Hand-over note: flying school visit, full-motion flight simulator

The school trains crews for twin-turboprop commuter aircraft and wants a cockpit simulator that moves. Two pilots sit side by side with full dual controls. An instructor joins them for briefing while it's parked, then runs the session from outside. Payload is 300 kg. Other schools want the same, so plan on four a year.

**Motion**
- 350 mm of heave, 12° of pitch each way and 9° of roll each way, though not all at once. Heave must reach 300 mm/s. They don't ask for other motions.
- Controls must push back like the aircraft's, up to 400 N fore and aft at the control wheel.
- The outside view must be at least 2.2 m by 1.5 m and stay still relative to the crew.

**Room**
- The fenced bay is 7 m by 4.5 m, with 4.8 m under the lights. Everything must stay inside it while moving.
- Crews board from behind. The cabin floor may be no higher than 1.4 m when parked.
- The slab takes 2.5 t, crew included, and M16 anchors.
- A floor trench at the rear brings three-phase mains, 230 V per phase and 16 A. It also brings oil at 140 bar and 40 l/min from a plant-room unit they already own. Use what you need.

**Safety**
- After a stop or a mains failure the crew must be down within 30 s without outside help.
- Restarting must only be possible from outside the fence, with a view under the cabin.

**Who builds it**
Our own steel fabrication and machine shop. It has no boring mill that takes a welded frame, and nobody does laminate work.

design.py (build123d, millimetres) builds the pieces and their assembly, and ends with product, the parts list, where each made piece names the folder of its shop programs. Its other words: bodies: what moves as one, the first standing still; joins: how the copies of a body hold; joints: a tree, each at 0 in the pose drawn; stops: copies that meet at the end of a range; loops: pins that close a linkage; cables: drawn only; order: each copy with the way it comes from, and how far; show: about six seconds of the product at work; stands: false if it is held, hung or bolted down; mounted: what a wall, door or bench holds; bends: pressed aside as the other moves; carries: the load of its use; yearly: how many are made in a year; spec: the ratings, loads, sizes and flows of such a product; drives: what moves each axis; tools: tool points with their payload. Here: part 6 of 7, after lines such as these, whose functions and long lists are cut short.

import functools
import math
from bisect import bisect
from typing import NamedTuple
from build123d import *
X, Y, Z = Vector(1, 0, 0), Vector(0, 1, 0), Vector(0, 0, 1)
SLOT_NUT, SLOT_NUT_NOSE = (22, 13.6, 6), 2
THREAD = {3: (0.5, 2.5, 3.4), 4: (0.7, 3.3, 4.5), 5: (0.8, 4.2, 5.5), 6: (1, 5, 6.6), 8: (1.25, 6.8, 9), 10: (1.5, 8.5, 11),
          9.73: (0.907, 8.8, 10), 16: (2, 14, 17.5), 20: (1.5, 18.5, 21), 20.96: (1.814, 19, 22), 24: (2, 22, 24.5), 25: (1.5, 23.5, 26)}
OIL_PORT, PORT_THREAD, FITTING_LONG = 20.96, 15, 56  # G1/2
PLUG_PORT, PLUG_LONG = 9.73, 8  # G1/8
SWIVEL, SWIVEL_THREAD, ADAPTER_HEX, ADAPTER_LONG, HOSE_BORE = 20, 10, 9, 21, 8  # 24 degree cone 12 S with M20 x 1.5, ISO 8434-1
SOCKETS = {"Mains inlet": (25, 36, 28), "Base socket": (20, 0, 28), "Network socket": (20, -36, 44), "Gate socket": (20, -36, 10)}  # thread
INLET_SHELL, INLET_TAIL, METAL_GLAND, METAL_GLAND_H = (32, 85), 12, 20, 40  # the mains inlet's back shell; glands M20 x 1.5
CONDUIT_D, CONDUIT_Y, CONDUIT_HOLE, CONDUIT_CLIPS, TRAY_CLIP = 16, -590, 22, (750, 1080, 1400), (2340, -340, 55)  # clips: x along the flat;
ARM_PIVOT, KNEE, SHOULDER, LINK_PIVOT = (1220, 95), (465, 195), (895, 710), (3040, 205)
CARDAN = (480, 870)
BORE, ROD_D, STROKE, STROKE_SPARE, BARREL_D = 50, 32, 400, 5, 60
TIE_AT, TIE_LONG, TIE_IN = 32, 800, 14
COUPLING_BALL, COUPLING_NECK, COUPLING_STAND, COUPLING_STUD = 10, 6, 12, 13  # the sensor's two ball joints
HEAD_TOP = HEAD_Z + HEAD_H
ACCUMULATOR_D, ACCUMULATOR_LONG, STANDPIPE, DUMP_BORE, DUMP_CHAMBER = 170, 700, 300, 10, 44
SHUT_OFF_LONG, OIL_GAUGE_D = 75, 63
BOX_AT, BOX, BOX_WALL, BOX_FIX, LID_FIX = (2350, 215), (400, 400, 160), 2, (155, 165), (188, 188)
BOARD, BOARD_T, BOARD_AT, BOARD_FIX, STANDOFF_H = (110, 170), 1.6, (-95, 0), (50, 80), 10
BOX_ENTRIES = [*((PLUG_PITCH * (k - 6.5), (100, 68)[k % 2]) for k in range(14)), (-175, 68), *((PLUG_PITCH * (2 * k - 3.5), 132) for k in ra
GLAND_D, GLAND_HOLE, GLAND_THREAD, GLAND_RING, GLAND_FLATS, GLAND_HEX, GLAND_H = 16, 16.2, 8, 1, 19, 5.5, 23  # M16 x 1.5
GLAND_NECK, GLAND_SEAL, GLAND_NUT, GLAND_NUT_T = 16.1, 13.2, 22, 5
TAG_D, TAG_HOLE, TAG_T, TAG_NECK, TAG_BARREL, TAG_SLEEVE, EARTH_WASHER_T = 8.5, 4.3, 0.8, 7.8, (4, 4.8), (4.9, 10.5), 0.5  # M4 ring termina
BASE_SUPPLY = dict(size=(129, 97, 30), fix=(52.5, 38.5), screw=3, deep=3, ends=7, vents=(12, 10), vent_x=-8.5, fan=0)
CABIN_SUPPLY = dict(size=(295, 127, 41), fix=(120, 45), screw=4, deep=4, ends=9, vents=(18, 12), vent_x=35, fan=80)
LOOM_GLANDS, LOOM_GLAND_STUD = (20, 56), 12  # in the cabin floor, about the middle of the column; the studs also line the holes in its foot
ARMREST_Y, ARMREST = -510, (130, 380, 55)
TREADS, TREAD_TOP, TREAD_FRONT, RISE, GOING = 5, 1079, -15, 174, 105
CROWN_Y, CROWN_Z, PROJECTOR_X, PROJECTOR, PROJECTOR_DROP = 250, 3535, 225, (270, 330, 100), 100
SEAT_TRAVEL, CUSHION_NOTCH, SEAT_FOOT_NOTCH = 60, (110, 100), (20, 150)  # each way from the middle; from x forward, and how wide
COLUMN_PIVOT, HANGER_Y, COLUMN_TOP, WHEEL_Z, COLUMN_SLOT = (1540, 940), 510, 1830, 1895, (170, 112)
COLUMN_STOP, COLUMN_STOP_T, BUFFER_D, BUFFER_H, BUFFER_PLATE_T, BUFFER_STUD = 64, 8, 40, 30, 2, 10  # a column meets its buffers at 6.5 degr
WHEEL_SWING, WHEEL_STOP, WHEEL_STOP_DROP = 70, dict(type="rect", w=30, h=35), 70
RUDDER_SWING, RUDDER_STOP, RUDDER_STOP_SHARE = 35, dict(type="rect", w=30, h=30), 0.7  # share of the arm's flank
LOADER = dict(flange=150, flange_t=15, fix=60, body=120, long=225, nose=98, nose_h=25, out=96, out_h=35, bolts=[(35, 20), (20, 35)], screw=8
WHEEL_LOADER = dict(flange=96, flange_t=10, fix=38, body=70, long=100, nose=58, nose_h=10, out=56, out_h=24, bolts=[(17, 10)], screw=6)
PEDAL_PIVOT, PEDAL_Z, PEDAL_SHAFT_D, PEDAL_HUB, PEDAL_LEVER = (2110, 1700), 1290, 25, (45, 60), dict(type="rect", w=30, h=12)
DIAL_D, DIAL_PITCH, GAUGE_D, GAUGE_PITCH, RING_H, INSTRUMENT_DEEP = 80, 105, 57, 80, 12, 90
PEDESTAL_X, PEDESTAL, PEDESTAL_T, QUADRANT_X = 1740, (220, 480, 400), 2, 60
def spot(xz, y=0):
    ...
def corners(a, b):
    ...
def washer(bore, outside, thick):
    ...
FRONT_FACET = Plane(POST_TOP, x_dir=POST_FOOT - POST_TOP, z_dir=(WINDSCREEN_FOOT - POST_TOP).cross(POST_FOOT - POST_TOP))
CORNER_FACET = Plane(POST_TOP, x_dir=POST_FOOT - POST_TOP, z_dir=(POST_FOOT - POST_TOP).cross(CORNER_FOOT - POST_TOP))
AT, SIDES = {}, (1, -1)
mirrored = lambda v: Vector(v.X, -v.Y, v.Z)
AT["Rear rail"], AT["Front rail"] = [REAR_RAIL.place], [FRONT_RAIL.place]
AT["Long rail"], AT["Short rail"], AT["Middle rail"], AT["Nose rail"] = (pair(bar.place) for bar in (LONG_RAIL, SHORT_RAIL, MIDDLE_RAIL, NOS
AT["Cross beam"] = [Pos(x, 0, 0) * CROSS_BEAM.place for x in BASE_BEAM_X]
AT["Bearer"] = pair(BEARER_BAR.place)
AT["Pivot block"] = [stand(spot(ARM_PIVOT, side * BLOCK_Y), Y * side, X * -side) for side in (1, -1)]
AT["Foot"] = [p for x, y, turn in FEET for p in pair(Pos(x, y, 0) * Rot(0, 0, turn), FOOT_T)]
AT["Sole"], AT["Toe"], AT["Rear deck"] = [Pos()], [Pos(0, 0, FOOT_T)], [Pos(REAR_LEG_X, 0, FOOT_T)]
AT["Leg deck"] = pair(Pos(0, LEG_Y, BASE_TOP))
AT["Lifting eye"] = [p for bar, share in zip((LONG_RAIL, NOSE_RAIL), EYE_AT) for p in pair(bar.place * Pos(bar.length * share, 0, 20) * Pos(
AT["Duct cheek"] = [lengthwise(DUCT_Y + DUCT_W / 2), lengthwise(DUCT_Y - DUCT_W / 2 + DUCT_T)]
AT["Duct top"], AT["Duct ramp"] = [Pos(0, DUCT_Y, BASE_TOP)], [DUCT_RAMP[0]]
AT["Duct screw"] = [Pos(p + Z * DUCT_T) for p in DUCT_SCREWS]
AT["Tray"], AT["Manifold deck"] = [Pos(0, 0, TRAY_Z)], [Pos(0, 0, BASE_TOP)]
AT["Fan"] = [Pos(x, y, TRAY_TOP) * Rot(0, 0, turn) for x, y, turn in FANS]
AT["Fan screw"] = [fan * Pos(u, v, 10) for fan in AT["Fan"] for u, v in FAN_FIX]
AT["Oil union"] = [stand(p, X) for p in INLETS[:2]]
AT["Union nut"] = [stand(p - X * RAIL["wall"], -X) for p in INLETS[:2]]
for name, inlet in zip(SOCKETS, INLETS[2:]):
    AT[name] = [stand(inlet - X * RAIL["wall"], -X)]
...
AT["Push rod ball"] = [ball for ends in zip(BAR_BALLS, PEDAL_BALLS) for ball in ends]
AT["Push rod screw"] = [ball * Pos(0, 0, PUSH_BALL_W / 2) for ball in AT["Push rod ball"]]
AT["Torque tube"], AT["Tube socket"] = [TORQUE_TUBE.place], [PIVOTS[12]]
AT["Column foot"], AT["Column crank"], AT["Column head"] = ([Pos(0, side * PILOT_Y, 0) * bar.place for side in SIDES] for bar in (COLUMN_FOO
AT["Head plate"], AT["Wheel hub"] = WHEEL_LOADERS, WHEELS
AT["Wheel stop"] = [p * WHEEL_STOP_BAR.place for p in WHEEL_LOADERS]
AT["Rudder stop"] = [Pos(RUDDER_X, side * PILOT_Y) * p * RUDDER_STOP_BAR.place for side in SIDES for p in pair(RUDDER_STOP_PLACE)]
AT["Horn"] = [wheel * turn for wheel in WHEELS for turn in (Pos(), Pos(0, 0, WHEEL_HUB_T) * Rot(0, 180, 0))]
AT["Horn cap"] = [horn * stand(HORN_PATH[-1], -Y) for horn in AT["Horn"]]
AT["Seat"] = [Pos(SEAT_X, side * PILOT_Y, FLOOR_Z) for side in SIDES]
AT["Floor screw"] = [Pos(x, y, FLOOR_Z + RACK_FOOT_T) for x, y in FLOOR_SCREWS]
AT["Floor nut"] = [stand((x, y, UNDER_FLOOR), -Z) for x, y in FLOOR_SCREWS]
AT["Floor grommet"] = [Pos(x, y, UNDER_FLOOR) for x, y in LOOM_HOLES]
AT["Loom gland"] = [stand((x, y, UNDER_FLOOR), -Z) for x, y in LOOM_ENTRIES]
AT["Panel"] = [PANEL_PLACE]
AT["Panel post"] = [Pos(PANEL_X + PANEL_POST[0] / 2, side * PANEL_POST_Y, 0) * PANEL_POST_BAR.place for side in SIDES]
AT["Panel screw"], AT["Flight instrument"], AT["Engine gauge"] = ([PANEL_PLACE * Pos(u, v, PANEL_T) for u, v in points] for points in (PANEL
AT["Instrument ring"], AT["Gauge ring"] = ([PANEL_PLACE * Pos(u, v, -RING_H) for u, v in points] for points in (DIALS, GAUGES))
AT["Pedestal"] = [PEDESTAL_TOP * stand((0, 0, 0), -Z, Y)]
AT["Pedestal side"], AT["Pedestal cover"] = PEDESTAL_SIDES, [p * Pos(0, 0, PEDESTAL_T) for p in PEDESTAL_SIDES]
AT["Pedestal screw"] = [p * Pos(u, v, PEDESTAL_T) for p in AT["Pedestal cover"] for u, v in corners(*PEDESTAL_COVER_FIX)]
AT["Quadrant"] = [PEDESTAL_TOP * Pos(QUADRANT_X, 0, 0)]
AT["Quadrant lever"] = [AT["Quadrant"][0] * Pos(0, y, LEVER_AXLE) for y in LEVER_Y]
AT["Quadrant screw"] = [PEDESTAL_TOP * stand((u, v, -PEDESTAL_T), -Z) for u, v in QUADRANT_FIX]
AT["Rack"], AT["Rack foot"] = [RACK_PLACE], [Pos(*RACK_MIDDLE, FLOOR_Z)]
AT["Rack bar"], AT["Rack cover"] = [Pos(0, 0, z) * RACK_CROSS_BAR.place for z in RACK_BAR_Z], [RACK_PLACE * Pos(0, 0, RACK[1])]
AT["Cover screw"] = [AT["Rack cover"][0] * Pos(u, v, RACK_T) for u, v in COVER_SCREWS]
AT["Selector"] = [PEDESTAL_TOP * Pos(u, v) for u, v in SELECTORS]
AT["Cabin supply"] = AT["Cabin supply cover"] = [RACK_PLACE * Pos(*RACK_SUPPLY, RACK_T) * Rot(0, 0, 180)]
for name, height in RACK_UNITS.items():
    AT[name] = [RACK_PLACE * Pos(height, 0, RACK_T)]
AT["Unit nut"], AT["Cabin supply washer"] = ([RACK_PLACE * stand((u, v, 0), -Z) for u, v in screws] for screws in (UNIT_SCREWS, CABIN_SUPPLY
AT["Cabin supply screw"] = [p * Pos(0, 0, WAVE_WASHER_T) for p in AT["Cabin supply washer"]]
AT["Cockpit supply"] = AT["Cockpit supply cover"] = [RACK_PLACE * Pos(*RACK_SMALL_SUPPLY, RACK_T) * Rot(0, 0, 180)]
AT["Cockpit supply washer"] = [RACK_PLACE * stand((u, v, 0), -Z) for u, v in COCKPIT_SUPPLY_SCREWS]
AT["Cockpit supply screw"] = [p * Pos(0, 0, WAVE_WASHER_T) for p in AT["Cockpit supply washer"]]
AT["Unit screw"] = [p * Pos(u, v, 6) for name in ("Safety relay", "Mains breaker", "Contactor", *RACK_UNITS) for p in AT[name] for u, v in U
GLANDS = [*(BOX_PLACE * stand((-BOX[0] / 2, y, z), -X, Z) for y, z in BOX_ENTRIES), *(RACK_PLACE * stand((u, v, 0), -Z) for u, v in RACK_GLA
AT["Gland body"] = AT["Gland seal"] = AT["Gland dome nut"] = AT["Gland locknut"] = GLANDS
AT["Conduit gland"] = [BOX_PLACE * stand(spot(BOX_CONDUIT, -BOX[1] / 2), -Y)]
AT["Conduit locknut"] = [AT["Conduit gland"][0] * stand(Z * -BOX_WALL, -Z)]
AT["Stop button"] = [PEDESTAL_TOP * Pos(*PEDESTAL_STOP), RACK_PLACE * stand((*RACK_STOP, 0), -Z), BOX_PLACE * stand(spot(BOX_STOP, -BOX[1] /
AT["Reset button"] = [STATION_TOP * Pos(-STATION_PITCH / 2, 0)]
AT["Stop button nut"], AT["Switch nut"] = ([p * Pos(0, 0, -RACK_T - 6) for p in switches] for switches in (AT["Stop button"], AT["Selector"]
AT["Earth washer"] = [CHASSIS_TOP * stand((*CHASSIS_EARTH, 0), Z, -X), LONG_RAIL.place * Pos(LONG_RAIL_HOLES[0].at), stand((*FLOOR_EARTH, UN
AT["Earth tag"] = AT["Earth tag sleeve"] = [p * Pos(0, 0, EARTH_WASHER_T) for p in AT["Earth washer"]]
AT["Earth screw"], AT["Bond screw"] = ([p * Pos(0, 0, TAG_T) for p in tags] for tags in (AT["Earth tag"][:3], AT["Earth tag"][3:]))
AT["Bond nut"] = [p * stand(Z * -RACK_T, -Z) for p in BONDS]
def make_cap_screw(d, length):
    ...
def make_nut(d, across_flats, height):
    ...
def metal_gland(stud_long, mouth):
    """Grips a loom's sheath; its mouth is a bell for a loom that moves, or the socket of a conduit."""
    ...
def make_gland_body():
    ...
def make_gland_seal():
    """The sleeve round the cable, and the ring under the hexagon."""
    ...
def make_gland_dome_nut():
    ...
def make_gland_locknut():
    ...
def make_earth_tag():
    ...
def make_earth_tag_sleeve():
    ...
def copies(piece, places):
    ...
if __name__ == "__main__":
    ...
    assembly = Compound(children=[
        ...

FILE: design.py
        *copies(make_cap_screw(3, 5), AT["Cockpit supply screw"]),  # Cockpit supply screw
        *copies(make_cap_screw(4, 12), AT["Unit screw"]),  # Unit screw
        *copies(make_gland_body(), AT["Gland body"]),  # Gland body
        *copies(make_gland_seal(), AT["Gland seal"]),  # Gland seal
        *copies(make_gland_dome_nut(), AT["Gland dome nut"]),  # Gland dome nut
        *copies(make_gland_locknut(), AT["Gland locknut"]),  # Gland locknut
        *copies(metal_gland(10, (CONDUIT_D, CONDUIT_D)), AT["Conduit gland"]),  # Conduit gland
        *copies(make_nut(METAL_GLAND, 24, 4), AT["Conduit locknut"]),  # Conduit locknut
        *copies(washer(TAG_HOLE, 8, EARTH_WASHER_T), AT["Earth washer"]),  # Earth washer
        *copies(make_earth_tag(), AT["Earth tag"]),  # Earth tag
        *copies(make_earth_tag_sleeve(), AT["Earth tag sleeve"]),  # Earth tag sleeve
        *copies(make_cap_screw(4, 6), AT["Earth screw"]),  # Earth screw
        *copies(make_cap_screw(4, 10), AT["Bond screw"]),  # Bond screw
        *copies(make_nut(4, 7, 3.2), AT["Bond nut"]),  # Bond nut
    ])


# ---------------------------------------------------------------- Product

STEEL, STRONG_STEEL, SHEET_ALLOY, PROFILE_ALLOY = "mild steel S235", "structural steel S355", "aluminium 5052-H32", "aluminium 6063-T6"
GREY, BLACK, WHITE, BROWN = "#3a4246 paint", "#1c1d1f paint", "#f4f3ef paint", "#4f3222 paint"


def made(material, finish, *names):
    return {name: {"folder": name.lower().replace(" ", "_"), "material": material, "finish": finish} for name in names}

def bought(sold_as, grams, material="steel", finish="zinc steel", threads=()):
    return {"bought": sold_as, "grams": grams, "material": material, "finish": finish, **({"threads": [*threads]} if threads else {})}


def thread(male, d, start, end, pitch=None):
    return {"male": male, "d": d, "pitch": pitch or THREAD[d][0], "from": [*start], "to": [*end]}


def stud(d, z0, z1, pitch=None):
    return [thread(True, d, (0, 0, z0), (0, 0, z1), pitch)]


def sockets(d, points, z0, z1, pitch=None):
    return [thread(False, d, (u, v, z0), (u, v, z1), pitch) for u, v in points]


MADE = {
    **made(STEEL, GREY, "Rear rail", "Long rail", "Short rail", "Middle rail", "Nose rail", "Front rail", "Cross beam", "Bearer", "Foot", "Sole", "Toe",
           "Rear deck", "Leg deck", "Manifold deck", "Accumulator deck", "Tray", "Lifting eye", "Duct cheek", "Duct top", "Duct ramp",
           "Arm front tube", "Arm rear tube", "Arm side tube", "Frame tube", "Diagonal", "Strut", "Brace", "Knee pad", "Apex beam", "Link",
           "Link cross tube", "Link end", "Sill", "Joist", "Rear beam", "Ladder sleeve", "Ear pad", "Bridle", "Floor", "Outrigger web",
           "Outrigger belly", "Outrigger wall", "Outrigger face", "Outrigger seat", "Outrigger top", "Gusset top", "Gusset side", "Hump flank",
           "Hump front", "Hump top", "Hump back", "Cleat", "Boom", "Seat pan", "Strap", "Ladder plate", "Stringer", "Tread bracket", "Loader hanger",
           "Loader pad", "Panel post", "Pedestal", "Earth bar", "Outrigger tie", "Boom root", "Boom neck", "Boom spar", "Column stop", "Pedal bracket"),
    **made(STRONG_STEEL, GREY, "Pivot block", "Base ear", "Node", "Knee ear", "Pitch ear", "Roll ear", "Link ear", "Cardan cross", "Lug", "Keel", "Column ear",
           "Clevis plate"),
    **made(STRONG_STEEL, BLACK, "Gimbal", "Cap", "Head", "Barrel", "Retainer", "Manifold"),
    **made(STEEL, BLACK, "Seat stay", "Handrail", "Tube flange", "Tube socket", "Torque tube", "Column foot", "Column crank", "Column head", "Head plate",
           "Wheel hub", "Horn", "Rudder bar", "Pedal", "Pedal lever", "Pedal hub"),
    **made(STEEL, "#8d9194 paint", "Tread"),
    **made(STEEL, "#7d846f paint", "Rack", "Rack foot", "Rack bar", "Rack cover"),
    **made(STEEL, "zinc steel", "Feed pipe", "Sensor arm", "Spacer", "Flex clamp", "Flex spacer"),
    **made("cast iron", "cast iron", "Stop tube"),
    **made("steel C45", "zinc steel", "Pedal shaft"),
    **made("stainless spring steel 301", "stainless steel", "Flex plate"),
    **made("alloy steel 42CrMo4", "brass", "Trunnion", "Long trunnion"),
    **made("alloy steel 42CrMo4", "zinc steel", "Pin"),
    **made("hardened shaft steel", "chrome", "Piston rod"),
    **made("phosphor bronze", "bronze", "Piston", "Rod guide"),
    **made(SHEET_ALLOY, WHITE, "Left skin", "Right skin", "Roof skin", "Bulkhead", "Screen", "Saddle top", "Saddle back", "Saddle rib", "Saddle front", "Saddle cheek"),
    **made(SHEET_ALLOY, BROWN, "Rear former", "Front former", "Lower hoop", "Upper hoop", "Bar cleat", "Left lining", "Right lining"),
    **made(SHEET_ALLOY, "#6f736f paint", "Ceiling"),
    **made(SHEET_ALLOY, BLACK, "Panel", "Window strip"),
    **made(SHEET_ALLOY, "aluminium", "Chassis"),
    **made("aluminium 6061-T6", GREY, "Cross bar"),
    **made(PROFILE_ALLOY, "aluminium", "Nosing", "Foot rail", "Gantry post", "Gantry beam", "Crown post", "Crown beam", "Jib", "Mast", "Prop", "Tie", "Screen rail"),
    **made("ABS", WHITE, "Nose cone", "Left window blank", "Right window blank"),
    **made("plywood", "#7a4c2e paint", "Lower rim", "Upper rim", "Header"),
    **made("acrylic", "clear", "Front pane", "Corner pane"),
    **made("rubber EPDM", "black rubber", "Front gasket", "Corner gasket", "Bar pad"),
    **made("FR4", "green", "Amplifier board"),
    **made("steel C45", "steel", "Cap bush", "Head bush"),
    **made(STEEL, GREY, "Conduit flat", "Hose cover", "Bar end plate", "Pedestal side", "Pedestal cover", "Rudder stop"),
    **made(STEEL, BLACK, "Wheel stop"),
}
SCREWS = {"Trunnion screw": "M8x25", "Pin screw": "M6x20", "Piston screw": "M16x140", "Valve screw": "M8x100", "Earth bar screw": "M10x16",
          "Manifold screw": "M8x130", "Fan screw": "M6x16", "Box screw": "M6x20", "Lid screw": "M6x12", "Board screw": "M3x6", "Unit screw": "M4x12",
          "Former screw": "M8x16", "Bar screw": "M8x35", "Duct screw": "M6x12", "Band screw": "M8x12", "Base supply screw": "M3x6",
          "Cabin supply screw": "M4x6", "Earth screw": "M4x6", "Cover screw": "M5x10", "Strap screw": "M8x20", "Ladder bolt": "M10x90",
          "Post screw": "M8x50", "Jib screw": "M8x50", "Projector screw": "M8x45", "Saddle screw": "M8x45", "Tie screw": "M8x50",
          "Mast screw": "M8x45", "Screen rail screw": "M8x50", "Loader screw": "M8x25", "Output screw": "M8x25", "Wheel loader screw": "M6x20",
          "Wheel screw": "M6x35", "Floor screw": "M8x20", "Panel screw": "M6x12", "Quadrant screw": "M6x12", "Flex screw": "M10x35",
          "Pedal shaft screw": "M10x35", "Push rod screw": "M8x30", "Bond screw": "M4x10", "Clip screw": "M6x10", "Outrigger screw": "M10x16",
          "Armrest screw": "M8x30", "Pedestal screw": "M4x6", "Cockpit supply screw": "M3x5"}
for name in ("Left skin", "Right skin", "Roof skin", "Nose cone"):
    MADE[name]["inside"] = BROWN
for name, holes in (("Clevis plate", CLEVIS_HOLES), ("Piston rod", ROD_HOLES)):
    MADE[name]["threads"] = [thread(False, h.thread, h.at, h.at + h.along * h.thread_deep) for h in holes]
CENTRE, OIL_STUD = [(0, 0)], stud(OIL_PORT, 0, -12)
SWIVEL_SPAN = (ADAPTER_LONG - SWIVEL_THREAD, ADAPTER_LONG)
ROD_END, PIVOT_BEARING = "rod end M24 x 2, male, right-hand, bore 25, 68 kN", "spherical plain bearing GE 40, 40 x 62 x 28, maintenance-free, 277 kN"
STROKE_SENSOR = "linear potentiometer 500 mm, 5 kohm, with a ball joint M6 at each end and an overtravel switch"
LOADER_UNIT = "control loading servo actuator 230 V 750 W, planetary 70:1, 430 Nm peak, with encoder, torque sensor and CAN drive"
WHEEL_UNIT = "control loading servo actuator 24 V 100 W, planetary 50:1, 40 Nm peak, with encoder, torque sensor and CAN drive"
QUADRANT_UNIT = "six-lever twin turboprop quadrant with friction lock, potentiometers and a CAN node with 12 switch inputs"
PUSH_ROD, BUFFER = "adjustable link rod with two rod ends M8 and cone spacers, 12 kN", "rubber buffer 40 x 30 with one stud M8 x 10"
ENCLOSURE = f"steel enclosure 400 x 400 x 160, IP54, drilled for {len(BOX_ENTRIES) + 1} glands, a stop button and an earth stud"
STATION_BOX = "two-place control station 160 x 90 x 72, IP65, with lid, terminals and three glands"
HOSE_END = "hose end DKOS 12 S with O-ring cone and swivel nut M20 x 1.5, DN 10, 330 bar"
SMALL_SUPPLY, LARGE_SUPPLY = "enclosed power supply 24 V 108 W, 4.5 A, 129 x 97 x 30", "enclosed power supply 24 V 960 W, 40 A, 295 x 127 x 41"
GLAND, RING_TERMINAL = "cable gland M16 x 1.5, cable 4.5 to 10 mm, nylon, IP68", "crimp ring terminal M4, blue, 1.5-2.5 mm2"
supply_threads = lambda unit: sockets(unit["screw"], corners(*unit["fix"]), 0, unit["deep"])
# Cap screws are class 12.9, and all on moving parts are set with medium thread locker. Tie rods are class 8.8, drawn to 18 kN each; the piston screw to 25 kN.
BOUGHT = {
    **{name: {"bought": f"ISO4762 {size}"} for name, size in SCREWS.items()},
    **{name: {"bought": size} for name, size in (("Tie rod", f"ROD M10x{TIE_LONG}"), ("Tie nut", "ISO4032 M10"), ("Ladder nut", "ISO7040 M10"), ("Unit nut", "ISO4032 M4"), ("Floor nut", "ISO7040 M8"),
                                                 ("Jam nut", "ISO4035 M24x2"), ("Pipe O-ring", "ORING 8x2"), ("Barrel ring", "ORING 53x2"), ("Pan screw", "ISO7380 M8x12"),
                                                 ("Base supply washer", "DIN137 M3"), ("Cockpit supply washer", "DIN137 M3"), ("Cabin supply washer", "DIN137 M4"), ("Sensor nut", "ISO4032 M6"), ("Bond nut", "ISO4032 M4"))},
    "Shim": bought("pack of shim rings DIN 988 40 x 50, 3 thick", 17, finish="steel"),
    "Pivot bearing": bought(PIVOT_BEARING, 160, finish="steel"),
    "Pivot ball": bought(PIVOT_BEARING, 160, finish="chrome"),
    "Pin bush": bought("flanged sintered bush 25 x 32 x 25, flange 39 x 3.5", 60, "sintered bronze", "bronze"),
    "Pedal bush": bought("flanged sintered bush 25 x 32 x 25, flange 39 x 3.5", 60, "sintered bronze", "bronze"),
    "Pedal collar": bought("slit clamp collar 25 x 45 x 15, with its screw", 125, finish="blackened steel"),
    "Push rod": bought(PUSH_ROD, 150),
    "Push rod ball": bought(PUSH_ROD, 11, finish="chrome"),
    "Buffer": {**bought(BUFFER, 42, "rubber NR", "black rubber"), "flexible": True},
    "Buffer plate": bought(BUFFER, 24, threads=stud(8, 0, -BUFFER_STUD)),
    "Column boot": {**bought("wrap-round lever boot for a 50 x 50 tube, flange 198 x 140", 70, "rubber CR", "black rubber"), "flexible": True},
    "Rod end": bought(ROD_END, 480, threads=stud(24, -94, -37)),
    "Rod end ball": bought(ROD_END, 170, finish="chrome"),
    "Rod seal": bought("hydraulic rod seal 32 x 42 x 7, polyurethane u-cup, 400 bar", 4, "polyurethane 93 shore a", "blue"),
    "Piston seal": bought("piston seal 50 x 40 x 5, PTFE ring on NBR", 5, "rubber NBR", "black rubber"),
    "Wiper": bought("wiper 32 x 40 x 5, NBR", 3, "rubber NBR", "black rubber"),
    "Bonded seal": bought("bonded seal M16, 16.7 x 24 x 1.5, nitrile, 400 bar", 2),
    "Servo valve": bought("two-stage servo valve ISO 10372-04, 38 l/min, 210 bar, coil 200 ohm 15 mA, with its four port O-rings", 1100, "aluminium", "black paint"),
    "Abort valve": bought("sandwich solenoid abort valve ISO 10372-04, 210 bar, 24 V 20 W, with lowering orifice and its four port O-rings", 1900, finish="black paint"),
    "Stroke sensor": bought(STROKE_SENSOR, 680, "aluminium", "aluminium"),
    "Sensor rod": bought(STROKE_SENSOR, 360, finish="chrome"),
    "Sensor coupling": bought(STROKE_SENSOR, 18, threads=stud(6, 0, -COUPLING_STUD)),
    "Head plug": bought("screw plug G1/8 with captive seal, 400 bar", 7, threads=stud(PLUG_PORT, 0, -PLUG_LONG)),
    "Gallery plug": bought("screw plug G1/2 with captive seal, 400 bar", 70, threads=OIL_STUD),
    **dict.fromkeys(("Leg nipple", "Manifold nipple"), bought("port adapter G1/2 with captive seal to cone 12 S, 400 bar", 85, threads=[*OIL_STUD, *stud(SWIVEL, *SWIVEL_SPAN)])),
    "Hose nut": bought(HOSE_END, 30, threads=sockets(SWIVEL, CENTRE, *SWIVEL_SPAN)),
    "Hose tail": bought(HOSE_END, 80),
    "Oil union": bought("bulkhead adapter G1/2 to cone 12 S, 400 bar", 135, threads=[*stud(OIL_PORT, 0, -34), *stud(SWIVEL, *SWIVEL_SPAN)]),
    "Union nut": bought("hex lock nut G1/2, 27 across flats, 5 high", 12, threads=sockets(OIL_PORT, CENTRE, 0, 5)),
    "Accumulator band": bought("pipe saddle clamp 170, band 40 x 3", 490),
    "Pressure sensor": bought("pressure and temperature transmitter G1/2, 250 bar, 24 V, 4 to 20 mA", 180, "stainless steel", "stainless steel", OIL_STUD),
    "Dump valve": bought("solenoid cartridge valve G1/2, open without current, with restrictor, 24 V 20 W", 450, finish="black paint", threads=OIL_STUD),
    "Relief valve": bought("pressure relief cartridge valve G1/2, type-tested and sealed at 160 bar, 50 l/min", 260, threads=OIL_STUD),
    "Drain valve": bought("needle cartridge valve G1/2 with hand knob, 350 bar", 190, threads=OIL_STUD),
    "Oil gauge": bought("pressure gauge 63 mm, 0 to 250 bar, glycerine filled, G1/2 below", 260, "stainless steel", "stainless steel", OIL_STUD),
    "Shut-off valve": bought("lockable ball valve G1/2, male and female, DN 10, 500 bar", 600, threads=[*OIL_STUD, *sockets(OIL_PORT, CENTRE, SHUT_OFF_LONG, SHUT_OFF_LONG - 14)]),
    "Cap snap ring": {**bought("snap ring for bores SB 40, 1.5 thick", 3, "spring steel", "blackened steel"), "flexible": True},
    "Head snap ring": {**bought("snap ring for bores SB 45, 1.5 thick", 3.5, "spring steel", "blackened steel"), "flexible": True},
    "Standpipe": bought("extension pipe G1/2 x 300", 1050, threads=[*OIL_STUD, *sockets(OIL_PORT, CENTRE, STANDPIPE, STANDPIPE - 14)]),
    "Return accumulator": bought("diaphragm accumulator 0.75 l, 210 bar", 2800, finish="#2a55a0 paint", threads=OIL_STUD),
    "Accumulator": bought(f"bladder accumulator 10 l, 330 bar, slim shell {ACCUMULATOR_D} x {ACCUMULATOR_LONG}, G1/2 stud", 29000, finish="black paint", threads=OIL_STUD),
    "Mains inlet": bought("circular panel inlet M25 with 5 pins, 3 + N + leading earth, 400 V 16 A", 110, "brass", "nickel", stud(25, 0, -20)),
    "Base socket": bought("circular panel socket M23 on an M20 thread, 12 poles, 60 V 7 A", 70, "brass", "nickel", stud(20, 0, -20)),
    "Network socket": bought("panel socket M12 D-coded on an M20 thread, for Ethernet", 50, "brass", "nickel", stud(20, 0, -20)),
    "Gate socket": bought("circular panel socket M16 on an M20 thread, 12 poles, 60 V 3 A", 50, "brass", "nickel", [*stud(20, 0, -20), *stud(16, 15, 25, 0.75)]),
    "Gate plug": bought("circular cable plug M16, 12 poles, 60 V 3 A, with cord grip", 40, "brass", "nickel", sockets(16, CENTRE, -10, 0, 0.75)),
    "Gate station": bought(STATION_BOX, 140, "PC", "grey plastic"),  # goes on the barrier's gate post, with a view under the cabin; drawn on the floor there
    "Gate station lid": bought(STATION_BOX, 35, "PC", "#e3b71c plastic"),
    "Inlet shell": bought("sealed back shell M25 with cord grip and socket for 16 mm conduit, IP68", 240, "brass", "nickel", sockets(25, CENTRE, 0, INLET_TAIL)),
    "Conduit gland": bought("conduit gland M20 x 1.5 with cord grip, for 16 mm conduit, IP68", 95, "brass", "nickel", stud(METAL_GLAND, 0, -10)),
    "Conduit locknut": bought("earthing lock nut M20 x 1.5, 24 across flats, 4 high", 6, "brass", "nickel", sockets(METAL_GLAND, CENTRE, 0, 4)),
    "Conduit clip": bought("half saddle for 16 mm conduit", 11),
    "Loom gland": bought("strain relief cable gland M20 x 1.5 with long thread and bell mouth, cable 7 to 13 mm", 95, "brass", "nickel", stud(METAL_GLAND, 0, -LOOM_GLAND_STUD)),
    "Fan": bought("desk fan 230 V 30 W, 250 mm", 1900, "ABS", "#d9d6c8 plastic"),
    "Control box": bought(ENCLOSURE, 6300, finish=GREY, threads=sockets(6, corners(*LID_FIX), BOX[2], BOX[2] - 18)),
    "Box lid": bought("lid for steel enclosure 400 x 400, with seal and earth strap", 2400, finish=GREY),
    "Board standoff": bought("hexagon standoff M3 x 10, male-female", 2, "brass", "nickel", [*stud(3, 0, -6), *sockets(3, CENTRE, STANDOFF_H, STANDOFF_H - 7)]),
    **dict.fromkeys(("Base supply", "Cockpit supply"), bought(SMALL_SUPPLY, 340, "aluminium", "aluminium", supply_threads(BASE_SUPPLY))),
    **dict.fromkeys(("Base supply cover", "Cockpit supply cover"), bought(SMALL_SUPPLY, 2, "pc", "clear")),
    "Cabin supply": bought(LARGE_SUPPLY, 1950, "aluminium", "aluminium", supply_threads(CABIN_SUPPLY)),
    "Cabin supply cover": bought(LARGE_SUPPLY, 2.6, "pc", "clear"),  # all three terminal covers flip up; drawn shut
    "Mains breaker": bought("four-pole residual current circuit breaker with overload trip 400 V 16 A 30 mA, on a rail foot with earth terminal", 480, "PC", "grey plastic"),
    "Contactor": bought("four-pole contactor 400 V 25 A with a mirror contact, coil 24 V 5 W, on a rail foot", 380, "PC", "grey plastic"),
    "Gland body": bought(GLAND, 3.3, "pa6", "light grey", stud(GLAND_D, GLAND_RING, GLAND_RING - GLAND_THREAD, 1.5)),
    "Gland seal": bought(GLAND, 1, "rubber", "black"),
    "Gland dome nut": bought(GLAND, 2.1, "pa6", "light grey"),
    "Gland locknut": bought(GLAND, 1.3, "pa6", "light grey", sockets(GLAND_D, CENTRE, -BOX_WALL, -BOX_WALL - GLAND_NUT_T, 1.5)),
    "Earth washer": bought("serrated lock washer DIN 6798 A 4.3", 0.2),  # its teeth bite through the paint; drawn flat
    "Earth tag": bought(RING_TERMINAL, 0.74, "copper, tinned", "tin"),
    "Earth tag sleeve": bought(RING_TERMINAL, 0.09, "pvc", "blue plastic"),
    "Floor grommet": {**bought("rubber grommet for a 60 mm hole, 60 x 50, 5 mm panel", 18, "rubber", "black rubber"), "flexible": True},
    "Cable tie": {**bought("cable tie 4.8 x 370, nylon, 220 N", 2.5, "PA66", "black plastic"), "flexible": True},
    "Horn cap": bought("tube end plug for round tube 22 x 2", 3, "HDPE", "black plastic"),
    "Safety relay": bought("two-channel safety relay 24 V with monitored manual reset, three contacts 24 V 6 A", 350, "PC", "#e3b71c plastic"),
    "Cockpit interface": bought("fanless industrial computer 24 V 35 W, 150 x 100 x 50, with Ethernet, two CAN ports and HDMI", 900, "aluminium", "black paint"),
    "Mains terminals": bought("rail with 12 terminal blocks 400 V: six with fuses, an earth bar, and partitions between switched mains, steady mains and bus", 260, "PA66", "grey plastic"),
    "Supply terminals": bought("rail with 16 two-tier terminal blocks 24 V: six with fuses, and partitions between the two supplies, bus and stop circuit", 280, "PA66", "grey plastic"),
    "Selector": bought("three-position selector switch 22 mm, 24 V", 35, "PC", "black plastic", stud(22, 0, -13, 1)),
    "Reset button": bought("key switch 22 mm with spring return, one make contact, 24 V", 60, "PC", "#2a55a0 plastic", stud(22, 0, -13, 1)),
    "Slot nut": bought("T-slot nut M8 for slot 8", 13, threads=sockets(8, CENTRE, SLOT_NUT_NOSE, -SLOT_NUT[2])),
    "Switch nut": bought("panel nut M22 x 1", 3, "PC", "black plastic", sockets(22, CENTRE, 0, 6, 1)),
    "Stop button": bought("emergency stop button 22 mm, two break contacts", 60, "PC", "#c0281e plastic", stud(22, 0, -13, 1)),
    "Stop button nut": bought("panel nut M22 x 1", 3, "PC", "black plastic", sockets(22, CENTRE, 0, 6, 1)),
    "Loader": bought(LOADER_UNIT, 11500, finish="black paint"),
    "Loader output": bought(LOADER_UNIT, 1500, finish="steel", threads=sockets(8, output_bolts(LOADER), LOADER["out_h"], LOADER["out_h"] - 17)),
    "Wheel loader": bought(WHEEL_UNIT, 1900, "aluminium", "black paint"),
    "Wheel loader output": bought(WHEEL_UNIT, 350, finish="steel", threads=sockets(6, output_bolts(WHEEL_LOADER), WHEEL_LOADER["out_h"], WHEEL_LOADER["out_h"] - 13)),
    "Seat": bought(f"pilot's seat with a column notch, on locking slides of {2 * SEAT_TRAVEL} mm travel, with pedestal and harness", 24000, "aluminium", "#1e2022 fabric"),  # drawn locked in the middle of its slides
    "Armrest": bought("padded armrest 380 x 130", 1100, "ABS", "black plastic", [thread(False, 8, (0, y - ARMREST_Y, z - BAR_HIGH), (15, y - ARMREST_Y, z - BAR_HIGH)) for y, z in ARMREST_SCREWS]),
    "Flight instrument": bought("servo-driven flight instrument 80 mm, 24 V 3 W", 450, "ABS", "black plastic", stud(DIAL_D, 0, -20, 2)),
    "Engine gauge": bought("servo-driven engine gauge 57 mm, 24 V 2 W", 250, "ABS", "black plastic", stud(GAUGE_D, 0, -20, 2)),
    "Instrument ring": bought("spin-lock ring for 80 mm instruments", 15, "ABS", "black plastic", sockets(DIAL_D, CENTRE, 0, RING_H, 2)),
    "Gauge ring": bought("spin-lock ring for 57 mm gauges", 10, "ABS", "black plastic", sockets(GAUGE_D, CENTRE, 0, RING_H, 2)),
    "Quadrant": bought(QUADRANT_UNIT, 2400, "aluminium", "black paint", sockets(6, [(u - QUADRANT_X, v) for u, v in QUADRANT_FIX], 0, 16)),
    "Quadrant lever": bought(QUADRANT_UNIT, 150, "aluminium", "aluminium"),
    "End cap": bought("end cap for profile 45 x 45", 8, "PA6", "black plastic"),
    "Projector": bought("projector 230 V 280 W with ceiling mount", 3600, "ABS", "#b9bcc0 plastic", sockets(8, [(x - PROJECTOR_X, 0) for x in PROJECTOR_SCREWS], 0, -18)),
}

def each(*names):
    return [f"{name}-{k + 1}" for name in names for k in range(len(AT[name]))]


def some(name, *numbers):
    return [f"{name}-{k}" for k in numbers]


def share(k, count, *names):
    """The k-th of count equal shares of each kind."""
    return [copy for name in names for copy in each(name)[k * len(AT[name]) // count:(k + 1) * len(AT[name]) // count]]


def bearings(*pivots):
    return [each("Pivot bearing")[k] for k in pivots]


def balls(*pivots):
    return [each("Pivot ball")[k] for k in pivots]


def shims(*pivots):
    return [each("Shim")[k] for k in pivots]


def trunnions(*pivots):
    return [each("Long trunnion", "Trunnion")[k] for k in pivots] + [copy for k in pivots for copy in share(k, len(PIVOTS), "Trunnion screw")]


def journals(*pivots):
    """What stands still with the ears of these pivots."""
    return [*trunnions(*pivots), *balls(*pivots), *shims(*pivots)]


def pinned(fork):
    return share(fork, len(FORKS), "Pin", "Pin screw")


def lugs(*forks):
    return [copy for fork in forks for copy in share(fork, 8, "Lug")]


def hose_ends(adapters):
    """The nuts and tails on these adapters."""
    return [each(name)[each("Oil union", "Manifold nipple", "Leg nipple").index(copy)] for copy in adapters for name in ("Hose nut", "Hose tail")]


BARREL_KINDS = ("Clevis plate", "Cap", "Head", "Retainer", "Barrel", "Feed pipe", "Barrel ring", "Pipe O-ring", "Tie rod", "Tie nut", "Rod seal", "Rod guide", "Wiper",
                "Head plug", "Abort valve", "Servo valve", "Valve screw", "Stroke sensor", "Leg nipple", "Cap bush", "Head bush", "Cap snap ring", "Head snap ring")
ROD_KINDS = ("Piston rod", "Stop tube", "Piston", "Piston seal", "Bonded seal", "Piston screw", "Sensor arm", "Jam nut", "Rod end", "Sensor rod", "Sensor nut")
KINDS = list(AT)
CABIN_KINDS = KINDS[KINDS.index("Sill"):KINDS.index("Unit screw")]
GLAND_KINDS, TAG_KINDS = ("Gland body", "Gland seal", "Gland dome nut"), ("Earth tag", "Earth tag sleeve")
BOX_GLANDS, CABIN_GLANDS = range(1, len(BOX_ENTRIES) + 1), range(len(BOX_ENTRIES) + 1, len(GLANDS) + 1)
COLUMN_KINDS, FLEX_KINDS = ("Column foot", "Column crank", "Column head"), ("Flex plate", "Flex clamp", "Flex spacer", "Flex screw")
PEDAL_NAMES = [f"{pilot} {foot}" for pilot in ("captain", "copilot") for foot in LEG_NAMES[:2]]
CONTROLS = {
    "columns": [*each("Tube flange", "Torque tube", "Tube socket", *FLEX_KINDS, *COLUMN_KINDS, "Head plate", "Wheel stop", "Wheel loader", "Wheel loader screw"),
                *share(0, 3, "Loader output", "Output screw"), *bearings(12)],
    **{f"{side} wheel": share(k, 2, "Wheel loader output", "Wheel hub", "Horn", "Horn cap", "Wheel screw") for k, side in enumerate(LEG_NAMES[:2])},
    **{f"{side} rudder bar": [*share(k, 2, "Rudder bar"), *share(k + 1, 3, "Loader output", "Output screw"), *share(k, 2, "Push rod ball", "Push rod screw")[::2]] for k, side in enumerate(LEG_NAMES[:2])},
    **{f"{pedal} pedal": [*share(k, 4, "Pedal hub", "Pedal lever", "Pedal", "Pedal bush"), *share(2 * k + 1, 8, "Push rod ball", "Push rod screw")] for k, pedal in enumerate(PEDAL_NAMES)},
    **{f"{pedal} push rod": share(k, 4, "Push rod") for k, pedal in enumerate(PEDAL_NAMES)},
    **{f"{name} lever": [lever] for name, lever in zip(LEVER_NAMES, each("Quadrant lever"))}}
BODIES = {
    "base": each("Sole"),
    "lower arm": [*each("Arm front tube", "Arm rear tube", "Arm side tube"), *some("Node", 1, 2, 3, 4), *bearings(0, 1, 2, 3)],
    "lifting frame": [*each("Frame tube", "Diagonal", "Strut", "Brace", "Knee pad", "Apex beam", "Knee ear", "Pitch ear"), *some("Node", 5, 6), *bearings(4, 5), *journals(2, 3, 8, 9)],
    "upper links": [*each("Link", "Link cross tube", "Link end", "Link ear", "Cable tie"), *some("Node", 7, 8), *bearings(6, 7), *journals(4, 5)],
    "cross": ["Cardan cross-1", *bearings(8, 9, 10, 11)],
    "cabin": [*(copy for copy in each(*CABIN_KINDS) if not any(copy in moving for moving in CONTROLS.values())), *each("Roll ear", "Spacer", "Rod end ball"),
              *(copy for name in ("Bond screw", "Bond nut", "Stop button", "Stop button nut") for copy in some(name, 1, 2)), *each("Switch nut")[:-1],
              *lugs(6, 7), *pinned(6), *pinned(7), *pinned(8), *journals(10, 11, 12), *share(1, 2, "Unit screw"), "Earth screw-3",
              *(copy for name in ("Earth washer", *TAG_KINDS) for copy in some(name, 3, 4, 5)), *(copy for name in (*GLAND_KINDS, "Gland locknut") for copy in some(name, *CABIN_GLANDS))],
    **{f"{leg} gimbal": [*share(k, 3, "Gimbal"), *share(k, 6, "Pin bush"), *share(k + 3, 6, "Pin bush")] for k, leg in enumerate(LEG_NAMES)},
    **{f"{leg} barrel": [*share(k, 3, *BARREL_KINDS), *share(2 * k, 6, "Sensor coupling"), *lugs(k + 3), *pinned(k + 3), *hose_ends(share(k, 3, "Leg nipple"))] for k, leg in enumerate(LEG_NAMES)},
    **{f"{leg} rod": [*share(k, 3, *ROD_KINDS), *share(2 * k + 1, 6, "Sensor coupling")] for k, leg in enumerate(LEG_NAMES)},
    **CONTROLS}


def joint(name, on, moves, at, axis, kind="hinge", **more):
    return {"name": name, "type": kind, "on": on, "moves": moves, "at": [*at], "axis": [*axis], **more}


JOINTS = [
    joint("arm", "base", "lower arm", spot(ARM_PIVOT), Y), joint("knee", "lower arm", "lifting frame", spot(KNEE), Y), joint("links", "base", "upper links", spot(LINK_PIVOT), Y),
    joint("pitch", "lifting frame", "cross", spot(CARDAN), Y), joint("roll", "cross", "cabin", spot(CARDAN), X),
    *(j for leg, foot, place in zip(LEG_NAMES, LEG_FEET, map(Plane, LEGS)) for j in (
        joint(f"{leg} swing", "base", f"{leg} gimbal", foot, Y), joint(f"{leg} lean", f"{leg} gimbal", f"{leg} barrel", place.origin, place.x_dir),
        joint(f"{leg} lift", f"{leg} barrel", f"{leg} rod", place.origin + place.z_dir * HEAD_TOP, place.z_dir, "slide", range=[0, STROKE]))),
    joint("elevator", "cabin", "columns", spot(COLUMN_PIVOT), Y, range=[-6, 6]),
    *(joint(f"{side} aileron", "columns", f"{side} wheel", place.position, X, range=[-WHEEL_SWING, WHEEL_SWING]) for side, place in zip(LEG_NAMES, WHEELS)),
    *(joint(f"{side} rudder", "cabin", f"{side} rudder bar", place.position, Z, range=[-RUDDER_SWING, RUDDER_SWING]) for side, place in zip(LEG_NAMES, OUTPUTS[1:])),
    *(j for k, (pedal, (y, _)) in enumerate(zip(PEDAL_NAMES, PEDALS)) for j in (
        joint(f"{pedal} foot", "cabin", f"{pedal} pedal", spot(PEDAL_PIVOT, y), Y),
        joint(f"{pedal} rod end", f"{LEG_NAMES[k // 2]} rudder bar", f"{pedal} push rod", BAR_BALLS[k].position, Z, "ball"))),
    *(joint(name, "cabin", f"{name} lever", place.position, Y, range=[-30, 30], holds_by=["Quadrant-1", lever]) for name, place, lever in zip(LEVER_NAMES, AT["Quadrant lever"], each("Quadrant lever")))]
STOPS = [stop for k, side in enumerate(LEG_NAMES[:2]) for way, horn, block in zip((-1, 1), share(k, 2, "Horn"), share(k, 2, "Rudder stop")) for stop in (
    {"joint": f"{side} aileron", "at": way * WHEEL_SWING, "between": [horn, *share(k, 2, "Wheel stop")]},
    {"joint": f"{side} rudder", "at": way * RUDDER_SWING, "between": [*share(k, 2, "Rudder bar"), block]})]
LOOPS = [{"between": ["upper links", "lifting frame"], "at": [*spot(SHOULDER)], "axis": [*Y]},
         *({"between": [f"{leg} rod", "cabin"], "type": "ball", "at": [*top], "axis": [*Y]} for leg, top in zip(LEG_NAMES, LEG_TOPS)),
         *({"between": [f"{pedal} push rod", f"{pedal} pedal"], "type": "ball", "at": [*ball.position], "axis": [*Y]} for pedal, ball in zip(PEDAL_NAMES, PEDAL_BALLS))]

# At 140 bar a bore of 50 pushes 27 kN; a servo valve keeps a third of the pressure for control, and passes the 35 l/min of 300 mm/s up to 14 kN.
# The loaders' motors give 2.4 and 0.32 N m, three times that at peak, at 3000 rpm; their gears pass nine tenths of it.
DRIVES = [
    *({"joint": f"{leg} lift", "by": share(k, 3, "Barrel", "Piston rod"), "rated": 18000, "peak": 27000, "speed": 300} for k, leg in enumerate(LEG_NAMES)),
    *({"joint": name, "by": share(k, 3, "Loader", "Loader output"), "rated": 150, "peak": 430, "speed": 250} for k, name in enumerate(("elevator", "left rudder", "right rudder"))),
    *({"joint": f"{side} aileron", "by": share(k, 2, "Wheel loader", "Wheel loader output"), "rated": 14, "peak": 40, "speed": 360} for k, side in enumerate(LEG_NAMES[:2]))]


def listed(copies):
    return each(copies) if isinstance(copies, str) else copies


def joined(how, first, *others):
    """Joins the copies of first to those of each other kind, in turn: where one list is shorter, each of its copies takes several of the longer."""
    pairs = [(listed(first), listed(other)) for other in others]
    return [[a[k * len(a) // count], b[k * len(b) // count], how] for a, b in pairs for count in [max(len(a), len(b))] for k in range(count)]


def both_ends(how, first, other):
    """Joins every copy of first to every copy of other."""
    return [[a, b, how] for a in listed(first) for b in listed(other)]


weld, glue = functools.partial(joined, "weld"), functools.partial(joined, "glue")  # MAG fillets on steel, TIG on aluminium; polyurethane adhesive
nodes = lambda k: some("Node", 2 * k + 1, 2 * k + 2)
SIDE_SKINS, BLANKS, LININGS = (each(f"Left {name}", f"Right {name}") for name in ("skin", "window blank", "lining"))
JOINS = [
    *weld("Long rail", "Rear rail", "Pivot block", some("Foot", 1, 2), some("Lifting eye", 1, 2)), *weld("Short rail", "Pivot block", "Middle rail", some("Foot", 3, 4)),
    *weld("Nose rail", "Middle rail", "Front rail", some("Foot", 5, 6), some("Foot", 7, 8), some("Lifting eye", 3, 4), "Base ear"),
    *both_ends("weld", "Cross beam", each("Middle rail", "Leg deck", "Manifold deck", "Accumulator deck")), *weld("Bearer", ["Cross beam-2"], "Front rail", "Tray"),
    *weld("Sole", "Rear rail", "Toe", "Rear deck"), *weld("Duct cheek", "Duct top", "Duct ramp"), *weld("Earth bar", ["Long rail-1"]), *weld(lugs(0, 1, 2), each("Leg deck", "Rear deck")),
    *weld("Conduit flat", ["Foot-2"], ["Cross beam-1"]), *weld("Hose cover", ["Cross beam-1"]),
    *weld(nodes(0), "Arm front tube", "Arm side tube"), *weld(nodes(1), "Arm rear tube", "Arm side tube"),
    *weld(nodes(2), "Frame tube", "Diagonal", "Strut"), *weld("Diagonal", "Apex beam", "Brace"), *weld("Knee pad", "Strut", "Brace", "Knee ear"), *weld("Apex beam", "Pitch ear"),
    *weld(nodes(3), "Link cross tube", "Link"), *weld("Link end", "Link", "Link ear"), *weld("Clevis plate", lugs(3, 4, 5)),
    *both_ends("weld", "Sill", "Joist"), *weld("Sill", "Rear beam", "Floor", "Gusset side", "Boom", each("Column ear", "Loader hanger")),
    *weld("Keel", ["Joist-1"], ["Ear pad-1"], ["Roll ear-2"], "Hump back"), *weld("Ear pad", some("Joist", 1, 2), some("Roll ear", 2, 1)), *weld("Bridle", some("Joist", 3, 5)),
    *weld("Gusset top", "Gusset side", some("Outrigger web", 1, 2)),
    *(j for webs in (some("Outrigger web", 1, 2), some("Outrigger web", 3, 4)) for j in weld(webs, "Sill", "Outrigger belly", "Outrigger wall", "Outrigger face", "Outrigger seat", "Outrigger top", "Outrigger tie", "Floor")),
    *weld("Outrigger tie", "Sill", ["Joist-4"], ["Joist-5"]), *weld("Boom", "Boom root", "Boom neck", "Boom spar"), *weld("Boom neck", "Boom root", "Boom spar"), *weld("Boom root", "Sill"),
    *weld("Outrigger seat", lugs(6, 7)), *weld("Floor", "Joist", "Keel", "Hump flank", "Hump front", "Cleat", "Loader pad", "Column stop", "Panel post", "Pedestal"), *weld("Hump flank", "Hump top", "Hump front", "Hump back"),
    *weld("Rear beam", "Hump back"), *weld(["Rear beam-1"], "Ladder sleeve"), *weld("Panel post", "Pedal bracket"),
    *both_ends("weld", each("Rear former", "Front former", "Bulkhead", "Upper hoop"), [*SIDE_SKINS, "Roof skin-1"]),
    *weld(SIDE_SKINS, "Roof skin", "Lower hoop", "Bar cleat"),
    *(j for rib in ("Saddle back", "Saddle rib") for j in weld(rib, SIDE_SKINS, "Saddle top", "Saddle cheek")), *weld("Saddle front", "Saddle top"),
    *weld("Seat stay", "Seat pan", some("Strap", 1, 2)), *weld("Stringer", "Ladder plate"), *weld("Tread bracket", "Tread", each("Stringer") * TREADS), *weld("Handrail", ["Tread-4"], ["Strap-3"]),
    *weld("Torque tube", "Tube flange", "Tube socket", "Column foot"), *weld("Column crank", "Column foot", "Column head"), *weld("Column head", "Head plate"),
    *weld("Pedestal side", "Pedestal", "Floor"), *weld("Rudder stop", "Floor"), *weld("Wheel stop", "Head plate"),
    *weld("Wheel hub", "Horn"), *weld("Pedal lever", "Pedal hub", "Pedal"), *weld("Rack", "Rack foot", "Rack bar"),
    *glue("Nose cone", "Bulkhead"), *glue("Lower rim", "Lower hoop"), *glue("Upper hoop", "Upper rim", "Header"), *glue("Floor", "Nosing", "Column boot"), *glue("Screen", "Screen rail"),
    *both_ends("glue", [*LININGS, "Ceiling-1"], each("Rear former", "Front former")), *glue(SIDE_SKINS, "Corner gasket", BLANKS), *glue("Window strip", LININGS * 2),
    *glue("Front gasket", "Roof skin", "Front pane"), *glue("Corner gasket", "Corner pane"), *glue("Bar pad", "Cross bar"),
    *joined("press", "Pivot bearing", [*each("Node"), *each("Cardan cross") * 4, "Tube socket-1"]), *joined("press", "Pin bush", each("Gimbal") * 2),
    *joined("press", "End cap", each("Foot rail", "Gantry beam", "Crown beam")), *joined("press", "Horn cap", "Horn"),
    *joined("press", "Pedal bush", "Pedal hub"), *joined("clamp", "Pedal collar", "Pedal shaft"), *joined("tie", "Cable tie", ["Link-1"])]


def place_of(copy):
    name, number = copy.rsplit("-", 1)
    return Plane(AT[name][int(number) - 1])


def put(way, travel, *kinds):
    """A step for each kind or list of copies; a name with @ is a group."""
    return [{"put": [kind] if kind[0] == "@" else listed(kind), "from": [*way], "travel": travel} for kind in kinds]


def put_sideways(way, travel, *kinds):
    """Left and right copies take turns: the left ones come from way, the right ones from its mirror image."""
    return [step for kind in kinds for k, w in enumerate((way, mirrored(way))) for step in put(w, travel, listed(kind)[k::2])]


def put_along(travel, *kinds, way=1):
    """Each copy comes along its own z; those that come the same way share a step."""
    steps = []
    for kind in kinds:
        ways = {copy: tuple(round(c, 5) + 0 for c in place_of(copy).z_dir * way) for copy in listed(kind)}
        steps += [step for w in dict.fromkeys(ways.values()) for step in put(w, travel, [copy for copy in ways if ways[copy] == w])]
    return steps


def carried(copies, *moves):
    return [{"put": [copies] if copies[0] == "@" else listed(copies), "path": [[*move] for move in moves]}]


def carried_sideways(copies, *moves):
    """Left and right copies take turns: the left ones come by these moves, the right ones by their mirror images."""
    return carried(listed(copies)[::2], *moves) + carried(listed(copies)[1::2], *map(mirrored, moves))


def group(name, *steps):
    return [{"group": name, "steps": [step for several in steps for step in several]}]


def seated(*pivots):
    return put_along(50, bearings(*pivots) + balls(*pivots), shims(*pivots))


def hang(*pivots):
    return put_along(180, trunnions(*pivots)[:len(pivots)]) + put_along(40, trunnions(*pivots)[len(pivots):])

def pin(fork, *onward):
    head, *screws = pinned(fork)
    way = place_of(head).z_dir
    return carried([head], way * 110, *onward) + carried(screws, way * 110, *onward)


def earthed(k):
    screws = each("Earth screw", "Bond screw")
    return put_along(30, share(k, len(screws), "Earth washer"), share(k, len(screws), *TAG_KINDS), [screws[k]])


def glands(*numbers):
    """Each gland comes from outside its wall, and its locknut from inside."""
    return put_along(30, [copy for name in GLAND_KINDS for copy in some(name, *numbers)]) + put_along(30, some("Gland locknut", *numbers), way=-1)


def leg_steps(k):
    leg, up, of = LEG_NAMES[k], Plane(LEGS[k]).z_dir, lambda *names: [share(k, 3, name) for name in names]
    rings, o_rings = of("Barrel ring", "Pipe O-ring")
    return [*group(f"{leg} rod", put(up, 50, *of("Piston")), put(up, 50, *of("Piston seal")), put(up, 100, *of("Stop tube", "Piston rod")), put(-up, 150, *of("Bonded seal", "Piston screw"))),
            *group(f"{leg} head", put(up, 60, *of("Head", "Rod seal", "Rod guide", "Wiper")), put_along(20, *of("Head plug")), put(-up, 40, *of("Head bush", "Head snap ring"), rings[1:], o_rings[1:])),
            *group(f"{leg} rod end", put(up, 20, share(k, 3, "Rod end", "Rod end ball")), put(-up, 60, *of("Jam nut"))),
            *group(f"{leg} gimbal", put(up, 20, *of("Gimbal")), put_along(30, BODIES[f"{leg} gimbal"][1:])),
            *group(f"{leg} leg", put(-up, 30, *of("Clevis plate"), lugs(k + 3)), put(up, 40, *of("Cap", "Cap bush", "Cap snap ring"), rings[:1], o_rings[:1], *of("Barrel", "Feed pipe")),
                   put(up, 720, f"@{leg} rod"), put(up, 170, f"@{leg} head"), put(up, 60, *of("Retainer")), put(up, 820, *of("Tie rod")), put(up, 60, *of("Tie nut")),
                   carried(share(k, 3, "Stroke sensor", "Sensor rod", "Sensor coupling"), up * 20, Plane(LEGS[k]).x_dir * 100), put(up, 30, *of("Sensor arm", "Sensor nut")), put(up, 60, f"@{leg} rod end"),
                   put_along(110, *of("Abort valve", "Servo valve", "Valve screw", "Leg nipple")), put(-up, 120, f"@{leg} gimbal"), pin(k + 3)),
            *put(up, 200, f"@{leg} leg"), *pin(k, OUTSIDE[k] * 100, Z * 200), *put_along(30, hose_ends(share(k, 3, "Leg nipple")))]


def pedal_steps():
    """Pedals and collars are threaded on the shaft from the middle outward."""
    steps, threaded = [], put(Z, 30, "Pedal shaft")
    for k in (1, 0, 2, 3):
        name, side = f"{PEDAL_NAMES[k]} pedal", SIDES[k // 2]
        outer, inner = share(k, 4, "Pedal collar")[::side]
        steps += group(name, put(-X, 50, *(share(k, 4, kind) for kind in ("Pedal hub", "Pedal lever", "Pedal"))), put_along(30, share(k, 4, "Pedal bush")))
        threaded += put(Y * side, PEDAL_HALF, [inner], f"@{name}", [outer])
    return steps + group("pedals", threaded)


# The lugs of a fork are welded on their own deck, seat or joist and reamed in line there, before that goes into its frame. All other bores are finished on the loose
# pieces: the spherical bearings take 2 degrees of weld distortion, and the shims 2 mm a side. Weldments are painted before anything is fitted; the steps leave that out
BASE_STEPS = [
    *(step for k, deck in enumerate(each("Leg deck", "Rear deck")) for step in group(f"{LEG_NAMES[k]} deck", put(Z, 50, [deck], lugs(k)))),
    *put(Z, 200, "Sole", "Rear rail", "Toe", "@rear deck"), *put(Z, 200, "Long rail", "Pivot block", "Short rail", "Middle rail", "Nose rail", "Front rail"),
    *put_sideways(Y, 250, "Foot"), *put(Z, 200, "Conduit flat", "Cross beam", "Hose cover", "Bearer", "@left deck", "@right deck", "Manifold deck", "Accumulator deck", "Tray", "Lifting eye", "Base ear"),
    *put_along(60, "Earth bar", "Earth bar screw", "Oil union", "Union nut", *SOCKETS, "Inlet shell", "Gate plug"), *group("duct", put(Z, 50, "Duct cheek", "Duct top", "Duct ramp")), *put(Z, 200, "@duct", "Duct screw"),
    *put(Z, 200, "Manifold", "Manifold screw"),
    *put_along(100, "Shut-off valve", "Manifold nipple", "Gallery plug", "Pressure sensor", "Oil gauge", "Relief valve", "Drain valve", "Dump valve", "Standpipe", "Return accumulator"),
    *put_along(30, hose_ends(each("Manifold nipple"))), *carried(hose_ends(each("Oil union")), X * 120, Z * 300),
    *carried("Accumulator", -Y * 20, Z * 200), *put(Z, 200, "Accumulator band", "Band screw"),
    *group("chassis", put(Z, 30, "Chassis", each("Base supply", "Base supply cover")), put(-Z, 20, "Base supply washer", "Base supply screw"),
           put(Z, 30, "Board standoff", "Amplifier board", "Board screw", "Safety relay", "Mains breaker", "Contactor", share(0, 2, "Unit screw")), earthed(0)),
    *put(Z, 200, "Control box"), *glands(*BOX_GLANDS), *earthed(5), *put_along(30, ["Bond nut-3"], "Conduit gland", "Conduit locknut"), *put(Z, 200, "@chassis", "Box screw"),
    *put(-Y, 60, ["Stop button-3"]), *put(Y, 60, ["Stop button nut-3"]), *put(Z, 200, "Box lid", "Lid screw"), *put(Z, 50, "Conduit clip", "Clip screw"),
    *group("station lid", put(Z, 60, "Gate station lid", ["Stop button-4"], "Reset button"), put(-Z, 60, ["Stop button nut-4"], each("Switch nut")[-1:])), *put(Z, 80, "Gate station", "@station lid"),
    *earthed(1), *put(Z, 50, "Fan", "Fan screw")]
STABILISER_STEPS = [
    *group("lower arm", put(Z, 150, "Arm front tube", nodes(0), "Arm side tube", nodes(1), "Arm rear tube"), seated(0, 1, 2, 3)), *put(Z, 400, "@lower arm"), *hang(0, 1),
    *group("lifting frame", put(Z, 150, "Frame tube", nodes(2), ["Diagonal-1"], ["Diagonal-2"], "Apex beam", "Pitch ear"), put(-Z, 50, "Strut", "Brace", "Knee pad", "Knee ear"),
           seated(4, 5)), *put(Z, 400, "@lifting frame"), *hang(2, 3),
    *group("upper links", put(Z, 150, "Link cross tube", nodes(3)), put(-LINK_RUN, 50, "Link", "Link end", "Link ear"), seated(6, 7)), *put(Z, 400, "@upper links"), *hang(4, 5, 6, 7),
    {"put": each("Cable tie"), "in_place": "tied"},
    *group("cross", put(Z, 50, "Cardan cross"), seated(8, 9, 10, 11)), *put(Z, 200, "@cross"), *hang(8, 9)]
PLATFORM_STEPS = [
    *group("keel fork", put(-Z, 50, ["Joist-1"], ["Ear pad-1"]), put(-X, 50, "Keel")),
    *(step for k, seat in enumerate(each("Outrigger seat")) for step in group(f"{LEG_NAMES[k]} fork", put(-Z, 50, [seat], lugs(6 + k)))),
    *put(Z, 200, ["Sill-1"], "@keel fork", each("Joist")[1:], ["Sill-2"], "Rear beam"), *put(-X, 70, "Ladder sleeve"), *put(-Z, 50, ["Ear pad-2"], "Roll ear", "Bridle", "Column ear", "Loader hanger"),
    *put_sideways(Y, 50, some("Outrigger web", 1, 2)), *put(X, 50, "Outrigger belly", "@left fork", "@right fork", "Outrigger wall", "Outrigger face", some("Outrigger web", 3, 4)), *put(Z, 50, "Outrigger top"),
    *put_sideways(Y, 50, "Gusset top", "Gusset side", "Boom root", "Boom neck", "Boom spar", "Boom"), *put(Z, 400, "Floor"), *put(-Z, 200, "Loader pad", "Column stop", "Outrigger tie"),
    *put(Z, 50, "Hump flank", "Hump front", "Hump top", "Cleat", "Panel post", "Pedal bracket", "Rudder stop", "Pedestal"), *put_sideways(Y, 50, "Pedestal side"), *put(-X, 50, "Hump back")]
SHELL_STEPS = [
    *put(Z, 300, "Rear former", "Front former"), *put(X, 50, "Bulkhead"), *put_along(30, "Former screw"), *put_sideways(Y, 500, SIDE_SKINS),
    *put(Z, 500, "Roof skin"), *put(-UPPER_PLANE.z_dir, 100, "Upper hoop"), *put(-X, 100, "Lower hoop", "Bar cleat"),
    *put(Z, 200, "Saddle back", "Saddle rib", "Saddle top", "Saddle front"), *put_sideways(Y, 100, "Saddle cheek"),
    *put_sideways(-FRONT_FACET.z_dir, 40, "Front gasket", "Front pane"), *put_sideways(-CORNER_FACET.z_dir, 40, "Corner gasket", "Corner pane"),
    *carried_sideways(BLANKS, -Y * 400, -X * 1700), *carried("Header", X * 30, -Z * 400, -X * 700),
    *carried_sideways(LININGS, -Y * 200, -X * 1700), *carried_sideways("Window strip", -Y * 200, -X * 1700), *carried("Ceiling", -Z * 100, -X * 1500)]
BY_THE_NOSE = (Z * 250, X * 700)  # through the bulkhead
COCKPIT_STEPS = [
    *put(-Z, 30, "Floor grommet", "Loom gland"), *earthed(2),
    *pedal_steps(), *carried("@pedals", -X * 700, Z * 480, -X * 1800), *carried_sideways("Pedal shaft screw", Y * 45, -X * 2400),
    *group("panel", put_along(100, "Panel", "Flight instrument", "Engine gauge"), put_along(100, "Instrument ring", "Gauge ring", way=-1)), *put(-X, 2200, "@panel"), *put_along(30, "Panel screw"),
    *(step for k, place in enumerate(LOADERS) for step in put(-Plane(place).z_dir, 300, share(k, 3, "Loader", "Loader output"))), *put_along(40, "Loader screw"),
    *put(-Z, 200, "Flex plate", "Flex clamp"), *carried(share(0, 3, "Output screw"), Y * 30, -Z * 500),
    *group("columns", put(Z, 80, "Torque tube", "Tube flange", "Tube socket", *COLUMN_KINDS), put(-X, 30, "Head plate", "Wheel stop"), seated(12)),
    *carried("@columns", X * 25, CRANK_RUN * -565, -Z * 700), *hang(12), *put(-Z, 100, "Flex spacer"), *carried("Flex screw", -Y * 40, -Z * 500),
    *(step for k, place in enumerate(AT["Buffer"]) for step in carried(share(k, 4, "Buffer plate", "Buffer"), Plane(place).z_dir * 15, -Z * 600)), *put(Z, 60, "Column boot"),
    *carried("Rudder bar", *BY_THE_NOSE), *carried(each("Output screw")[len(output_bolts(LOADER)):], *BY_THE_NOSE),
    *(step for k in range(4) for step in carried(share(k, 4, "Push rod", "Push rod ball"), *BY_THE_NOSE)),
    *carried(each("Push rod screw")[::2], *BY_THE_NOSE), *carried_sideways(each("Push rod screw")[1::2], -Y * 35, *BY_THE_NOSE),
    *(step for k in (0, 1) for step in carried(share(k, 2, "Wheel loader", "Wheel loader output"), X * 60, Z * 200, -X * 2200)), *carried("Wheel loader screw", X * 130, Z * 200, -X * 2200),
    *(step for k, side in enumerate(LEG_NAMES[:2]) for step in [*group(f"{side} wheel", put(X, 40, share(k, 2, "Wheel hub"), share(k, 2, "Horn")), put_along(30, share(k, 2, "Horn cap"))), *put(-X, 100, f"@{side} wheel")]), *put_along(50, "Wheel screw"),
    *carried(each("Quadrant", "Quadrant lever"), Z * 100, -X * 2000), *carried("Quadrant screw", -Z * 100, Y * 200, -X * 2000),
    *carried(["Stop button-1", *each("Selector")], Z * 200, -X * 2000), *carried(["Stop button nut-1", *each("Switch nut")[:-1]], -Z * 100, X * 60, Y * 270, -X * 2000),
    *carried_sideways("Pedestal cover", Y * 190, -X * 2000), *(step for k, side in enumerate(SIDES) for step in carried(share(k, 2, "Pedestal screw"), Y * side * 190, -X * 2000)),
    *group("rack cover", put(X, 30, "Rack cover"), earthed(4), put(X, 30, ["Bond nut-2"])),
    *group("rack", put(Z, 30, "Rack foot", "Rack"), put(X, 200, "Rack bar"), carried(each("Cabin supply", "Cabin supply cover"), X * 10, Z * 200, X * 200), put(X, 200, each("Cockpit supply", "Cockpit supply cover"), *RACK_UNITS, share(1, 2, "Unit screw")),
           earthed(3), put(-X, 60, "Unit nut", ["Bond nut-1"], "Cabin supply washer", "Cabin supply screw", "Cockpit supply washer", "Cockpit supply screw", ["Stop button-2"]), glands(*CABIN_GLANDS),
           put(X, 60, ["Stop button nut-2"], "@rack cover", "Cover screw")),
    *carried("@rack", Z * 10, Y * 480, -X * 1400), *carried_sideways("Seat", Z * 30, Y * 110, -X * 1800),
    *(step for copy, (_, y) in zip(each("Floor screw"), FLOOR_SCREWS) for step in carried([copy], Z * 35, Y * (math.copysign(690, y) - y), -X * 1800)),
    *carried(each("Floor nut")[:-4], -Z * 190, -X * 60, -Z * 400), *put(-Z, 600, each("Floor nut")[-4:]),
